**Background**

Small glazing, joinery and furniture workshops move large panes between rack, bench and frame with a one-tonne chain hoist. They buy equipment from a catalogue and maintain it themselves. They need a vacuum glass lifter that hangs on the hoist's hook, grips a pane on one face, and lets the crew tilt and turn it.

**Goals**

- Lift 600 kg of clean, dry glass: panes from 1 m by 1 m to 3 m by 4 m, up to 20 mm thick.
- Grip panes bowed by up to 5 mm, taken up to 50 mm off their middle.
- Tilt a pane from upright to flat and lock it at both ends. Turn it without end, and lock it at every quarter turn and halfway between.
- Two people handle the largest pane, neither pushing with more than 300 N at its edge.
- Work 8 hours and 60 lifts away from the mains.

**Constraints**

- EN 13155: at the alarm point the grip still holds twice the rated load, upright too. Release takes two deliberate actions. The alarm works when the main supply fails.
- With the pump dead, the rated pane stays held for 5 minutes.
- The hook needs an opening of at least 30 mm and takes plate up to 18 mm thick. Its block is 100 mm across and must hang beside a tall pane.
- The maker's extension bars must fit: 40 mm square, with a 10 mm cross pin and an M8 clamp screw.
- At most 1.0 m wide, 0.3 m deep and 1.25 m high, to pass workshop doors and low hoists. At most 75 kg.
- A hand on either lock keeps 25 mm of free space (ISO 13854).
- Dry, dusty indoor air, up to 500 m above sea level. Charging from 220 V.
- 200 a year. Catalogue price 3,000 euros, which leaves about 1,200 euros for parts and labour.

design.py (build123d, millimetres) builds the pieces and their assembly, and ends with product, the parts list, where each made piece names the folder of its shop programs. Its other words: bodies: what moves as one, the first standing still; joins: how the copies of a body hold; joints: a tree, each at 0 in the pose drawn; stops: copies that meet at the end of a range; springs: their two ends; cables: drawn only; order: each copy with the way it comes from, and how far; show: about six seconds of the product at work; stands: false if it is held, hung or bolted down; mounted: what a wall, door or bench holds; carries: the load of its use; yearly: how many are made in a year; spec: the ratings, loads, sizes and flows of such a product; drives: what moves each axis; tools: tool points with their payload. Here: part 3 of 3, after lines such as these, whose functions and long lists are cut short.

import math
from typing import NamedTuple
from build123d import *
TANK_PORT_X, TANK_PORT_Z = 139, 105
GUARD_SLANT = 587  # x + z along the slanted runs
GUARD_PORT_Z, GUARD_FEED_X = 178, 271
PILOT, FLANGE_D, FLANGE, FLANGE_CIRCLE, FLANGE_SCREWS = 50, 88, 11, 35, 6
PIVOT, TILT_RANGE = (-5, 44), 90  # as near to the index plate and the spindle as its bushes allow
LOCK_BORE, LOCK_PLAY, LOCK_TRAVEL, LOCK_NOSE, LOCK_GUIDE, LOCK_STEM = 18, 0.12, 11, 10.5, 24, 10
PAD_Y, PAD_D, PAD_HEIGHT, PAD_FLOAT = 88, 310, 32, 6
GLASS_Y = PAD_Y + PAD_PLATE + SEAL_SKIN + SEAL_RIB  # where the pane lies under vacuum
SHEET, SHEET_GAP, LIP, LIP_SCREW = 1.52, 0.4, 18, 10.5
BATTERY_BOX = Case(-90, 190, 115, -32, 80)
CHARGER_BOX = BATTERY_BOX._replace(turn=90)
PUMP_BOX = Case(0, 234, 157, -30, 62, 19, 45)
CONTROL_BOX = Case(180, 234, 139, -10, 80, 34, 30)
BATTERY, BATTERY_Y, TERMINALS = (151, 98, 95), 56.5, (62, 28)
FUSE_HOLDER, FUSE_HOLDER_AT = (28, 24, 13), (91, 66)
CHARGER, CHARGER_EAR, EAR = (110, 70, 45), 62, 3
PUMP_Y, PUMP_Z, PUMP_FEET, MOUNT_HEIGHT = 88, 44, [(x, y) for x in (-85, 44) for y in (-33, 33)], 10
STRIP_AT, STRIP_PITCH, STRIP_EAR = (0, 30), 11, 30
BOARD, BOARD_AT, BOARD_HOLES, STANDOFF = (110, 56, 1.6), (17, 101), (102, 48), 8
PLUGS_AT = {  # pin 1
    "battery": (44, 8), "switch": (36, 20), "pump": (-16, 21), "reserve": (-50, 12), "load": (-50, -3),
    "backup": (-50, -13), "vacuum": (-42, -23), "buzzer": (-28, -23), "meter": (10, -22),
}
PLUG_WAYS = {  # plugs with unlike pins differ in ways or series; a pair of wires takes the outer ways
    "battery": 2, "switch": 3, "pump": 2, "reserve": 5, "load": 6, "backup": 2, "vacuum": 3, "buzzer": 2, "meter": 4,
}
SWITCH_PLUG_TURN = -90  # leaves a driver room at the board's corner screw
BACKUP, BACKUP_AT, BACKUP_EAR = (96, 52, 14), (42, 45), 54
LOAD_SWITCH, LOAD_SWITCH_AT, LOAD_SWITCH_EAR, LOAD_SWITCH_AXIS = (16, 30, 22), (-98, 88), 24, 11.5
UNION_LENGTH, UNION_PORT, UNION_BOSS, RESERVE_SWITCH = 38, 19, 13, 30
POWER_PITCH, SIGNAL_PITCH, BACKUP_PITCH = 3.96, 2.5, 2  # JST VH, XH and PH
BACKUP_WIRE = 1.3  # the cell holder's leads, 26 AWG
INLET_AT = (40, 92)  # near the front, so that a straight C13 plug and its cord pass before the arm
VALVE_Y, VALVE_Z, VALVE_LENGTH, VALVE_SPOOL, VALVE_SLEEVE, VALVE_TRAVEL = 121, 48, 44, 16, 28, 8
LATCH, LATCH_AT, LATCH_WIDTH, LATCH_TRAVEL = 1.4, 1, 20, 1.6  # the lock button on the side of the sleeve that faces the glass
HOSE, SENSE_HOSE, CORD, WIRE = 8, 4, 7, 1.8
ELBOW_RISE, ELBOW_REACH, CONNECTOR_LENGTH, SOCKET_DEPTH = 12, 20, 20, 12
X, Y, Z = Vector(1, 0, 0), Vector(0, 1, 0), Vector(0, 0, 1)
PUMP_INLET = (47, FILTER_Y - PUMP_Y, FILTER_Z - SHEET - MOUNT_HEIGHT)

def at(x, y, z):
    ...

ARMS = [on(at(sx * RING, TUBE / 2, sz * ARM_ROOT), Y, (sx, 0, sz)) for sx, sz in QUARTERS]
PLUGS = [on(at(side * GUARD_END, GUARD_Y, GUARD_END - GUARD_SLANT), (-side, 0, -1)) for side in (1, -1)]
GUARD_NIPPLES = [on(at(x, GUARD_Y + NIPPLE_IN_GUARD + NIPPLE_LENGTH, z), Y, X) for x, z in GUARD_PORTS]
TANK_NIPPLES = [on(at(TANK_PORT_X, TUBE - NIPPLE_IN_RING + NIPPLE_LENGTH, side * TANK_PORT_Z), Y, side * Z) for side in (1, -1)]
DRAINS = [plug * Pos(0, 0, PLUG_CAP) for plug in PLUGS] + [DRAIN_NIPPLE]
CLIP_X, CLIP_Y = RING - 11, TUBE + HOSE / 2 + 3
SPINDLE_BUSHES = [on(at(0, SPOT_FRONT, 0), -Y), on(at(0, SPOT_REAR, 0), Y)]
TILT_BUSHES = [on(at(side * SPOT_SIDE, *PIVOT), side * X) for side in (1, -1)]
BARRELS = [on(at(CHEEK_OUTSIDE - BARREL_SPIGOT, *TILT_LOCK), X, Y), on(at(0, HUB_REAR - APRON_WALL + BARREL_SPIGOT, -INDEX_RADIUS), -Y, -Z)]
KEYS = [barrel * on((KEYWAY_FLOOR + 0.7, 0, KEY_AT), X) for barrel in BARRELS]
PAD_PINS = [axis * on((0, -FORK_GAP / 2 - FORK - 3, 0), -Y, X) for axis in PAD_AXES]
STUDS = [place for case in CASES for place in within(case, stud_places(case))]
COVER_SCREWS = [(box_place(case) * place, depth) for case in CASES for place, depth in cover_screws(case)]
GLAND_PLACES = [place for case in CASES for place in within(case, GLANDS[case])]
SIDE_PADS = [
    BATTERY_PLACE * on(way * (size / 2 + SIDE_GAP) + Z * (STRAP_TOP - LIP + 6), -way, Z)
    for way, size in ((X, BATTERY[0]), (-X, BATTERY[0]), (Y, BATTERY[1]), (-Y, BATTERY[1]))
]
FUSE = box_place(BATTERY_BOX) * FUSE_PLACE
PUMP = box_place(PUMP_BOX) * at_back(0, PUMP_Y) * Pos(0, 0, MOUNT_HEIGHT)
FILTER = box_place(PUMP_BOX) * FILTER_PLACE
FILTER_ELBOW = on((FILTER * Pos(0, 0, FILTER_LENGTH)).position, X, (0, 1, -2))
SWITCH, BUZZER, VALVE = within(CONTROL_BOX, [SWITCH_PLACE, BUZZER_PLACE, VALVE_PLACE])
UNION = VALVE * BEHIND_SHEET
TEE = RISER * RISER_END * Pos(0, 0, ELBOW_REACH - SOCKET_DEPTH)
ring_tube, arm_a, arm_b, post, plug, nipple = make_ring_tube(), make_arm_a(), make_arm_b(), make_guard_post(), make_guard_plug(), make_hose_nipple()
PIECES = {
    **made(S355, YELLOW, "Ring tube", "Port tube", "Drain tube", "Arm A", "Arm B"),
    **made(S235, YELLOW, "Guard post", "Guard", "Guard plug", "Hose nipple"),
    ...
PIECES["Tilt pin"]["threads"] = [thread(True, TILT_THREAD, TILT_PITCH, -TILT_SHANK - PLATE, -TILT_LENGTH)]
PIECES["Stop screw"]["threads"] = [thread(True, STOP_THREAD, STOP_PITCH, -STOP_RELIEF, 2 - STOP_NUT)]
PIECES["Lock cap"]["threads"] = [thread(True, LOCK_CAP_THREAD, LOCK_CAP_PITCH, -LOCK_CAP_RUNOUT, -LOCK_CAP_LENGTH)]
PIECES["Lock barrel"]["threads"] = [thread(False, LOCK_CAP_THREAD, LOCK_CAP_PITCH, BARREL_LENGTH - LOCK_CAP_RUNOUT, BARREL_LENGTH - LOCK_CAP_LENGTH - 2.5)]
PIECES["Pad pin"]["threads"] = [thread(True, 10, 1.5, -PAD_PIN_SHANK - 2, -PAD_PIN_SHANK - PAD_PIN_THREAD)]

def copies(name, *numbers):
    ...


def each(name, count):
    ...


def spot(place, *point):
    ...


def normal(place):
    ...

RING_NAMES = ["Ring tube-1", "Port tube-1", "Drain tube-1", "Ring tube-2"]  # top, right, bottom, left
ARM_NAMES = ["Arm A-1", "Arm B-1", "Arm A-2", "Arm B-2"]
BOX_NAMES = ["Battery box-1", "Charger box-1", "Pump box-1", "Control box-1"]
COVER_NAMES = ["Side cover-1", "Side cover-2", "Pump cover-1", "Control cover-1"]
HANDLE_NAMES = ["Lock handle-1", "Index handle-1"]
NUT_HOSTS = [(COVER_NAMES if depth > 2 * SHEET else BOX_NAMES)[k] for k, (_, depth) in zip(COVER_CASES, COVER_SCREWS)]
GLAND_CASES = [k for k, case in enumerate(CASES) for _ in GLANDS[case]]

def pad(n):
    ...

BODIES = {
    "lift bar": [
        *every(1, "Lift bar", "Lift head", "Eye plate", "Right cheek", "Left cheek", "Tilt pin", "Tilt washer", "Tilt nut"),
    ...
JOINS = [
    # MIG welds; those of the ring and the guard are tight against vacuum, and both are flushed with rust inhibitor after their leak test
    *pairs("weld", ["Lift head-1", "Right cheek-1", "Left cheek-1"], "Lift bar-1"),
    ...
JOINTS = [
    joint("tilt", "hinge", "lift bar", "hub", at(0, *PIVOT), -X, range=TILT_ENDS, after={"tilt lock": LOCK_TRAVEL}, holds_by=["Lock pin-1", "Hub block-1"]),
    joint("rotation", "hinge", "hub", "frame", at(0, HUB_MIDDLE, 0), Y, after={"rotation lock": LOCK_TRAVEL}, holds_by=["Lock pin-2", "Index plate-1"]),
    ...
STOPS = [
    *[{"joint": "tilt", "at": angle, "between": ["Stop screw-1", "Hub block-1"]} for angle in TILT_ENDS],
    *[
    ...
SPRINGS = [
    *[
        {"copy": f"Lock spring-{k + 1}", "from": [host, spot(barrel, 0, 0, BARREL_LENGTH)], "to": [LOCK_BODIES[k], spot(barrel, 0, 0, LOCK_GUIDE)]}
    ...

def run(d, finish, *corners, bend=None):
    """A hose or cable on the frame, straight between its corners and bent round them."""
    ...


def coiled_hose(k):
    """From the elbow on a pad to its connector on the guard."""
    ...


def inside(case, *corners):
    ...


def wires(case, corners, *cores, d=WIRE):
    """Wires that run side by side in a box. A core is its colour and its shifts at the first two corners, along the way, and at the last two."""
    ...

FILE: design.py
def plug(name):
    """The last two corners of a wire that comes down on pin 1 of a plug on the board."""
    x, y = BOARD_AT[0] + PLUGS_AT[name][0], BOARD_AT[1] + PLUGS_AT[name][1]
    return (x, y, 30), (x, y, STANDOFF + BOARD[2])


def last_pin(name, pitch, turn=0):
    return X.rotate(Axis.Z, turn) * (PLUG_WAYS[name] - 1) * pitch


def pole(n, row):
    x, y = STRIP_AT[0] + (n - 2.5) * STRIP_PITCH, STRIP_AT[1] + 5 * row
    return (x, y, 34 + 6 * row), (x, y, SHEET + 10)


def mouth(elbow, beyond=0):
    return spot(elbow, ELBOW_REACH + beyond, 0, ELBOW_RISE)


def gland_end(n):
    return spot(GLAND_PLACES[n - 1], 0, 0, -8)


def battery_wire(colour, *corners):
    return run(WIRE, colour, *inside(BATTERY_BOX, *corners))


BLACK, BLUE, RED, BROWN, EARTH_GREEN = "black rubber", "#1546b4 plastic", "red plastic", "brown plastic", "green plastic"
STILL, BESIDE, ABOVE = (0, 0, 0), (0, 2.2, 0), (0, 0, 2.2)
PLUS = (RED, STILL, STILL, STILL)
POWER_PIN, SIGNAL_PIN, NEXT_POLE = (POWER_PITCH, 0, 0), (SIGNAL_PITCH, 0, 0), (STRIP_PITCH, 0, 0)
MINUS_TAB, PLUS_TAB = (Vector(TERMINALS[0], BATTERY_Y + side * TERMINALS[1], SHEET + BATTERY[2] + 4) for side in (-1, 1))
FUSE_IN, FUSE_OUT = (Vector(87, FUSE_HOLDER_AT[0] + y, FUSE_HOLDER_AT[1] + FUSE_HOLDER[0] / 2) for y in (-9, 9))
LINE_PIN = Vector(69, INLET_AT[0] + 15, INLET_AT[1] + 2)
EARTH_PIN = LINE_PIN - (0, 7, 4)
SENSE_IN, SENSE_OUT = (Vector(*LOAD_SWITCH_AT, SHEET + LOAD_SWITCH_AXIS) + Y * side * (LOAD_SWITCH[1] / 2 + 3) for side in (-1, 1))
LOAD_TAB = Vector(*LOAD_SWITCH_AT, SHEET) + (LOAD_SWITCH[0] / 2 + 5, -4, LOAD_SWITCH[2] - 4)
RESERVE_TAB = Vector(SHEET + UNION_PORT - CONTROL_BOX.width / 2, VALVE_Y - UNION_BOSS - RESERVE_SWITCH, VALVE_Z + 4)
BACKUP_LEAD = Vector(BACKUP_AT[0] - BACKUP[0] / 2, BACKUP_AT[1] + 18, 9)

# Air: pads (screens) - coiled hoses - guard - feed hose - tee (load switch, vacuum switch) - slide valve - reserve switch - centre ring (reserve)
#   - filter - check valve - pump. The pipe threads go in with sealant.
#   At the alarm point, -74 kPa, the four lips pull 20 kN; on clean, dry glass, at a friction of 0.6, they hold twice the payload upright.
# Mains rail, 220 V 0.3 A, only while charging: fused inlet - charger; the inlet's earth pin - earth stud.
# Battery rail, 12 V 12 Ah: battery - blade fuse 10 A, and from there to the charger (3 A) by the terminal strip, and to J1 - J2 main switch - F1 and F2.
# Pump rail, behind F1 6.3 A:
#   pump, 4 A: relay K1 - J3 - terminal strip; the reserve switch on J7 works K1 (on at -77 kPa, off at -82 kPa), so the pump rests between lifts;
#   relay K2, 30 mA, holds the buzzer off through the voltmeter's contact (shut above 10.5 V) and the vacuum switch's output (off from -5 to -74 kPa).
#   Weak vacuum, a flat battery, a blown fuse, a loose plug at either unit or the main switch lets K2 drop, and the buzzer sounds; vented pads don't.
# Instrument rail, behind F2 0.5 A: voltmeter, 50 mA, on J6; through D4, vacuum switch, 40 mA, on J4, and buzzer, 25 mA, on J5.
# Backup rail, 12 V 1 Ah: cells on BT1 - load switch on J8 (shut beyond -10 kPa) - D5; while a pane is on, it keeps vacuum reading and buzzer alive.
# The main switch stops the pump and never vents the pads. No axis has a motor, brake coil or encoder, and nothing crosses a main joint.
# Wires end in insulated receptacles, ring tongues and JST plugs, and hoses go on into their sockets
CABLES = [
    *[coiled_hose(k) for k in range(4)],

    run(
        HOSE, BLUE, spot(GUARD_NIPPLES[4], 0, 0, CONNECTOR_LENGTH), at(GUARD_FEED_X, 24, GUARD_SLANT - GUARD_FEED_X), at(176, 24, 214),
        at(CLIP_X, CLIP_Y, 178), at(CLIP_X, CLIP_Y, -167), spot(TEE, 0, 0, 34), spot(TEE, 0, 0, ELBOW_REACH), bend=3 * HOSE,
    ),
    run(SENSE_HOSE, BLACK, spot(TEE, ELBOW_REACH - 2, 0, 0), *inside(CONTROL_BOX, (-126, 61, 48), (SENSE_IN.X, 61, 48), SENSE_IN - Y * 16, SENSE_IN)),
    run(SENSE_HOSE, BLACK, *inside(CONTROL_BOX, SENSE_OUT, SENSE_OUT + Y * 15, (-69, 121, 10), (-65.5, 49.5, 10), (-65.5, 49.5, 43))),
    run(
        HOSE, BLUE, spot(UNION, 0, 0, UNION_LENGTH), *inside(CONTROL_BOX, (-51, VALVE_Y, VALVE_Z), (-51, 66, 20), (-51, 29, 20), (-TANK_PORT_X - 6, 29, 20)),
        mouth(TANK_NIPPLES[1], 32), mouth(TANK_NIPPLES[1]),
    ),
    run(HOSE, BLUE, mouth(FILTER_ELBOW), mouth(FILTER_ELBOW, 35), at(156, 44, 208), mouth(TANK_NIPPLES[0], 32), mouth(TANK_NIPPLES[0])),
    run(HOSE, BLUE, spot(FILTER, 0, 0, -SHEET - 40), spot(PUMP, *PUMP_INLET)),
    # sheathed cords: charger to pump box (2 cores), pump box to battery box (4 cores), battery box to control box (4 cores)
    run(CORD, BLACK, gland_end(3), at(184, -12, 128), at(184, -11, 172), at(166, -8, 200), gland_end(4), bend=26),
    run(CORD, BLACK, gland_end(1), at(-184, -12, 128), at(-195, -11, 172), at(-172, -8, 200), gland_end(5), bend=30),
    run(CORD, BLACK, gland_end(2), at(-184, -12, -150), at(-178, -7, -172), at(-160, 6, -188), gland_end(6), bend=24),
    # charger box: the 12 V output, then live, neutral and earth
    *wires(CHARGER_BOX, [(-87, 18, 92), (-70, 18, 92), (-45, 27, 62), (-45, 27, SHEET + CHARGER[2])], PLUS, (BLACK, BESIDE, STILL, (0, 6, 0))),
    *wires(CHARGER_BOX, [LINE_PIN, LINE_PIN - X * 21, (48, LINE_PIN.Y, SHEET + CHARGER[2])], (BROWN, STILL, STILL, STILL), (BLUE, (0, -14, 0), STILL, (0, -14, 0))),
    *wires(CHARGER_BOX, [EARTH_PIN, EARTH_PIN - X * 11, (60, 92, 60), (76, 92, 40), (76, 92, 12)], (EARTH_GREEN, STILL, STILL, STILL)),
    # pump box: the strip's poles 1 and 2 are the pump's, 3 and 4 the charger's
    *wires(PUMP_BOX, [(109, 34, 70), (90, 34, 70), *pole(3, 1)], PLUS, (BLACK, BESIDE, STILL, NEXT_POLE)),
    *wires(PUMP_BOX, [(-109, 34, 71), (-90, 34, 71), *pole(3, -1)], PLUS, (BLACK, BESIDE, STILL, NEXT_POLE)),
    *wires(PUMP_BOX, [(-109, 34, 69), (-95, 34, 69), *pole(1, -1)], PLUS, (BLACK, BESIDE, STILL, NEXT_POLE)),
    *wires(PUMP_BOX, [(-72, PUMP_Y - 26, PUMP_Z), (-72, 46, PUMP_Z), *pole(1, 1)], PLUS, (BLACK, (8, 0, 0), STILL, NEXT_POLE)),
    # battery box: plus goes through the fuse before anything else; the pump's pair passes through
    battery_wire(RED, PLUS_TAB + X * 4, PLUS_TAB + X * 14, FUSE_IN + Z * 9, FUSE_IN),
    battery_wire(RED, FUSE_OUT, FUSE_OUT + Z * 26, (74, 92, 106), (74, 30, 106), (77, 21, 99), (80, 20, 93), (87, 20, 93)),
    battery_wire(RED, FUSE_OUT + X * 3, FUSE_OUT + (3, 0, 28), (-70, 100, 106), (-81, 28, 106), (-81, 20, 93), (-87, 20, 93)),
    battery_wire(BLACK, MINUS_TAB + X * 4, MINUS_TAB + X * 14, (80, 22, 91), (87, 20, 91)),
    battery_wire(BLACK, MINUS_TAB - X * 4, MINUS_TAB - X * 18, (28, 26, 105), (-70, 26, 105), (-80, 24, 101), (-80, 20, 91), (-87, 20, 91)),
    *wires(BATTERY_BOX, [(87, 18, 91), (80, 18, 91), (80, 15, 105), (-80, 15, 105), (-80, 18, 91), (-87, 18, 91)], PLUS, (BLACK, ABOVE, ABOVE, ABOVE)),
    # control box; what leads to the cover has slack for lifting it off
    *wires(CONTROL_BOX, [(109, 22, 73), (96, 22, 73), (96, 30, 30), *plug("battery")], PLUS, (BLACK, BESIDE, BESIDE, POWER_PIN)),
    *wires(CONTROL_BOX, [(109, 22, 75), (90, 22, 75), (90, 30, 26), (24, 104, 30), *plug("pump")], PLUS, (BLACK, BESIDE, BESIDE, POWER_PIN)),
    *wires(
        CONTROL_BOX, [(87, 76, 62), (60, 76, 62), (50, 116, 62), *plug("switch")],
        PLUS, (RED, (0, 6, 0), (5, -6, -8), last_pin("switch", POWER_PITCH, SWITCH_PLUG_TURN)),
    ),
    *wires(CONTROL_BOX, [(83, 109, 26), (74, 109, 26), (60, 100, 42), (12, 92, 42), *plug("buzzer")], PLUS, (BLACK, (0, 6, 0), BESIDE, SIGNAL_PIN)),
    *wires(
        CONTROL_BOX, [(20, 50, 35), (20, 50, 24), (60, 22, 19), (8, 12, 19), (8, 56, 19), *plug("meter")],
        *[(colour, (SIGNAL_PITCH * k, 0, 0), (0, 0, 2.2 * k), (SIGNAL_PITCH * k, 0, 0)) for k, colour in enumerate((BROWN, BLUE, BLACK, RED))],
    ),
    *wires(
        CONTROL_BOX, [(-64, 34, 58), (-64, 34, 44), (-44, 10, 40), (-30, 14, 12), (-28, 56, 12), *plug("vacuum")],
        *[(colour, *[(SIGNAL_PITCH * k, 0, 0)] * 3) for k, colour in enumerate((BROWN, BLUE, BLACK))],
    ),
    *wires(
        CONTROL_BOX, [RESERVE_TAB, RESERVE_TAB - Y * 8, (-50, 76, 60), (-33, 106, 60), *plug("reserve")],
        (BLACK, STILL, STILL, STILL), (BLUE, (0, 0, -8), (2, -2, -3), last_pin("reserve", SIGNAL_PITCH)),
    ),
    *wires(CONTROL_BOX, [LOAD_TAB, LOAD_TAB + X * 8, (-56, 100, 18), *plug("load")], PLUS, (RED, (0, 8, 0), (0, 5, 0), last_pin("load", SIGNAL_PITCH))),
    *wires(
        CONTROL_BOX, [BACKUP_LEAD, BACKUP_LEAD - X * 10, (-17, 68, 40), (-28, 84, 46), *plug("backup")],
        PLUS, (BLACK, (0, 3, 0), SIGNAL_PIN, last_pin("backup", BACKUP_PITCH)), d=BACKUP_WIRE,
    ),
]


def put(names, way, travel, **more):
    return {"put": [names] if isinstance(names, str) else names, "from": way, "travel": travel, **more}


def fit(name, places, travel, first=1):
    """Each copy comes along its own axis."""
    return [put(f"{name}-{n}", normal(place), travel) for n, place in enumerate(places, first)]


def group(name, first, *steps):
    return {"group": name, "steps": [{"put": [first] if isinstance(first, str) else first}, *steps]}


def lock_steps(n):
    """All of a plunger goes in, and comes out again, at the barrel's outer end; the handle is set, and the collar run down to lock it."""
    way, key = normal(BARRELS[n - 1]), put(f"Lock key-{n}", normal(KEYS[n - 1]), 12)
    pin, spring, cap = (put(f"Lock {name}-{n}", way, 60) for name in ("pin", "spring", "cap"))
    return [pin, key, spring, cap, put(f"@handle {n}", way, 30)]


def handle_group(n):
    return group(f"handle {n}", HANDLE_NAMES[n - 1], put(f"Lock collar-{n}", -normal(BARRELS[n - 1]), 30))


def pressed_nuts(host):
    return [put(f"Cover nut-{n}", -normal(place), 4) for n, ((place, _), name) in enumerate(zip(COVER_SCREWS, NUT_HOSTS), 1) if name == host]


def glands(k):
    ways = [(n, normal(place)) for n, place in enumerate(GLAND_PLACES, 1) if GLAND_CASES[n - 1] == k]
    return [step for n, way in ways for step in (put(f"Gland-{n}", way, 12), put(f"Gland nut-{n}", -way, 10))]


def hang_box(k):
    way, studs = normal(STUDS[2 * k]), (2 * k + 1, 2 * k + 2)
    return [put(f"@{BOX_NAMES[k][:-2].lower()}", way, 20), put(copies("Box clamp", *studs), way, 14), put(copies("Box nut", *studs), way, 14)]


def pad_group(n):
    fork_side = [put(f"Pad fork-{n}", -Y, 20), put(pad(n)[4:8], -Y, 80), put(pad(n)[8:10], -Y, 80), put(f"Hose elbow-{n}", -Y, 15)]
    glass_side = [put(f"Pad seal-{n}", Y, 40), put(f"Pad screen-{n}", Y, 25)]
    return group(f"pad {n}", f"Pad plate-{n}", *glass_side, *fork_side, put(copies("Pad spring", 2 * n - 1, 2 * n), -Y, 80))


def hang_pad(n):
    way = normal(PAD_PINS[n - 1])
    pin = [put(f"Pad pin washer-{n}", way, 10), put(f"Pad pin-{n}", way, 85)]
    return [put(f"@pad {n}", Y, 60), *pin, put(f"Pad nut washer-{n}", -way, 20), put(f"Pad nut-{n}", -way, 20)]


ORDER = [
    {"put": ["Lift bar-1"]},
    put("Lift head-1", Z, 60),
    put("Eye plate-1", Z, 20),
    put("Right cheek-1", X, 20),
    put("Left cheek-1", -X, 20),
    put("Lock barrel-1", X, 20),
    put("Stop nut-1", -X, 10),
    *[handle_group(n) for n in (1, 2)],
    group(
        "hub", "Hub block-1", put("Hub apron-1", -Z, 20), put("Lock barrel-2", -Y, 80),
        *fit("Spindle bush", SPINDLE_BUSHES, 35), *fit("Tilt bush", TILT_BUSHES, 30), *lock_steps(2),
    ),
    put("@hub", Y, 110),
    put("Tilt pin-1", X, 130),
    put("Tilt washer-1", -X, 30),
    put("Tilt nut-1", -X, 30),
    put("Stop screw-1", -X, 45),
    *lock_steps(1),
    group("guard", "Guard-1", *fit("Guard plug", PLUGS, 10), put(each("Hose nipple", 5), Y, 15)),
    group("battery box", BOX_NAMES[0], *pressed_nuts(BOX_NAMES[0])),
    group("charger box", BOX_NAMES[1], *pressed_nuts(BOX_NAMES[1]), put(each("Unit nut", 2), Y, 4), put("Earth stud-1", Y, 15), put("Mains inlet-1", -Z, 30)),
    group("pump box", BOX_NAMES[2], *pressed_nuts(BOX_NAMES[2]), put(copies("Unit nut", *range(3, 9)), Y, 4)),
    group(
        "control box", BOX_NAMES[3], *pressed_nuts(BOX_NAMES[3]), put(each("Board standoff", 4) + copies("Unit nut", *range(9, 13)), Y, 10),
        put(["Tank grommet-1", "Sense grommet-1"], X, 6),
    ),
    group("strap", "Battery strap-1", put(each("Strap nut", 2), -Y, 4), put("Battery pad-1", Y, 100), *fit("Battery side pad", SIDE_PADS, 10)),
    *[group(f"cover {n}", name, *pressed_nuts(name)) for n, name in enumerate(COVER_NAMES[:2], 1)],
    group("panel", "Control cover-1", put("Panel meter-1", -Y, 60), put("Vacuum switch-1", -Y, 50)),
    *[pad_group(n) for n in range(1, 5)],
    group(
        "frame", "Index plate-1",
        *[put(name, way, 30) for name, way in zip(RING_NAMES, (Z, X, -Z, -X))],
        put(copies("Hose nipple", 6, 7, 8), Y, 10),
        *fit("Box stud", STUDS, 10),
        *[put(name, arm.x_axis.direction, 20) for name, arm in zip(ARM_NAMES, ARMS)],
        put(each("Weld nut", 4), -Y, 10),
        put(each("Guard post", 4), -Y, 10),
        put("@guard", -Y, 60),
        put("Spindle-1", Y, 125),
        put(["Grease nipple-1", *each("Flange screw", FLANGE_SCREWS)], Y, 25),
        put(copies("Spring peg", *range(9, 17)), Y, 10),
        put(each("Extension screw", 4), -Y, 20),
        *fit("Drain plug", DRAINS, 12),
        put(each("Hose connector", 5) + copies("Hose elbow", 5, 6) + each("Hose clip", 2), Y, 12),
        *[step for k in range(4) for step in hang_box(k) + glands(k)],
        put("Battery fuse-1", -Y, 65),
        put("Fuse screw-1", normal(FUSE), 12),
        put("Battery-1", -Y, 115),
        put("@strap", -Y, 115),
        put(each("Strap screw", 2), Y, 12),
        put("Earth washer-1", -Y, 14),
        put("Earth nut-1", -Y, 14),
        put("Earth nut-2", -Y, 14),
        put(["Charger-1", "Terminal strip-1", "Backup battery-1", "Load switch-1"], -Y, 115),
        put(each("Unit screw", 8), -Y, 14),
        put(each("Pump mount", 4), -Y, 12),
        put("Vacuum pump-1", -Y, 85),
        put(each("Pump screw", 4), -Y, 12),
        put(["Filter head-1", "Filter bowl-1", "Filter element-1"], X, 14),
        put("Check valve-1", -X, 12),
        put("Hose elbow-7", X, 10),
        put("Relay board-1", -Y, 90),
        put(each("Board screw", 4), -Y, 10),
        put(["Main switch-1", "Switch knob-1"], -X, 34),
        put("Alarm buzzer-1", -X, 38),
        put(each("Panel nut", 2), X, 38),
        put(["Valve body-1", "Valve sleeve-1", "Valve latch-1"], X, 14),
        put("Valve union-1", -X, 12),
        put("Reserve switch-1", Z, 10),
        put("Hose elbow-8", X, 10),
        put("Riser hose-1", Z, 14),
        put("Hose tee-1", normal(TEE), 14),
        put("@cover 1", -Y, 120),
        put("@cover 2", -Y, 120),
        put("Pump cover-1", -Y, 100),
        put("@panel", -Y, 100),
        *fit("Cover screw", [place for place, _ in COVER_SCREWS], 12),
        *[step for n in range(1, 5) for step in hang_pad(n)],
    ),
    put("@frame", Y, 130),
    put("Hub cap-1", -Y, 20),
    put(each("Cap screw", 4), -Y, 25),
]

PAYLOAD, VACUUM = 600, -0.82  # kg, bar
SEATED = {f"pad {n}.slide": PAD_FLOAT for n in range(1, 5)}
HANGING = dict.fromkeys(SEATED, 0)
THROUGH_VALVE = {
    "in": spot(VALVE, 0, 0, VALVE_LENGTH - 10), "out": spot(UNION, 0, 0, UNION_LENGTH - 2), "bore": 2,
    "open": {"release": 0}, "shut": {"release lock": LATCH_TRAVEL, "release": VALVE_TRAVEL},
}
THROUGH_RING = {"in": mouth(TANK_NIPPLES[1], -2), "out": mouth(TANK_NIPPLES[0], -2), "bore": 5}
THROUGH_GUARD = {"in": spot(GUARD_NIPPLES[0], 0, 0, CONNECTOR_LENGTH - 2), "out": spot(GUARD_NIPPLES[4], 0, 0, CONNECTOR_LENGTH - 2), "bore": 5}

product = {
    "name": "Vacuum glass lifter",
    "yearly": 200,
    "pieces": PIECES,
    "bodies": BODIES,
    "joins": JOINS,
    "joints": JOINTS,
    "drives": [],  # every axis is moved by hand
    "stops": STOPS,
    "springs": SPRINGS,
    "cables": CABLES,
    "order": ORDER,
    "stands": False,
    "mounted": ["Eye plate-1"],  # it hangs and swings on a hoist's hook
    "tools": [{"on": "Index plate-1", "at": at(0, GLASS_Y, 0), "payload_kg": PAYLOAD}],  # the four pads carry the pane between them
    "carries": [{"on": each("Pad plate", 4), "newtons": PAYLOAD * 9.81}],
    "show": [
        {"move": {"release lock": LATCH_TRAVEL}, "seconds": 0.1},
        {"move": {"release": VALVE_TRAVEL, **SEATED}, "seconds": 0.3},
        {"move": {"release": 0}, "seconds": 0.3},
        {"move": {"release lock": 0, "rotation lock": LOCK_TRAVEL, **HANGING}, "seconds": 0.3},
        {"move": {"rotation": 90}, "seconds": 1.3},
        {"move": {"rotation lock": 0, "tilt lock": LOCK_TRAVEL}, "seconds": 0.3},
        {"move": {"tilt": TILT_RANGE}, "seconds": 1.4},
        {"move": {"tilt lock": 0, "release lock": LATCH_TRAVEL}, "seconds": 0.2},
        {"move": {"release": VALVE_TRAVEL, **SEATED}, "seconds": 0.4},
        {"move": {"tilt lock": LOCK_TRAVEL, "rotation lock": LOCK_TRAVEL, **HANGING}, "seconds": 0.3},
        {"move": {"tilt": 0, "rotation": 0}, "seconds": 1.3},
        {"move": {"tilt lock": 0, "rotation lock": 0, "release": 0}, "seconds": 0.3},
        {"move": {"release lock": 0}, "seconds": 0.1},
    ],
    "spec": {
        "grams": 65000,
        "volts": 12,
        "watts": 50,
        "size": [880, 261, 1107],
        "flows": [{"of": "air", "bar": VACUUM, **way} for way in (THROUGH_VALVE, THROUGH_RING, THROUGH_GUARD)],
    },
}
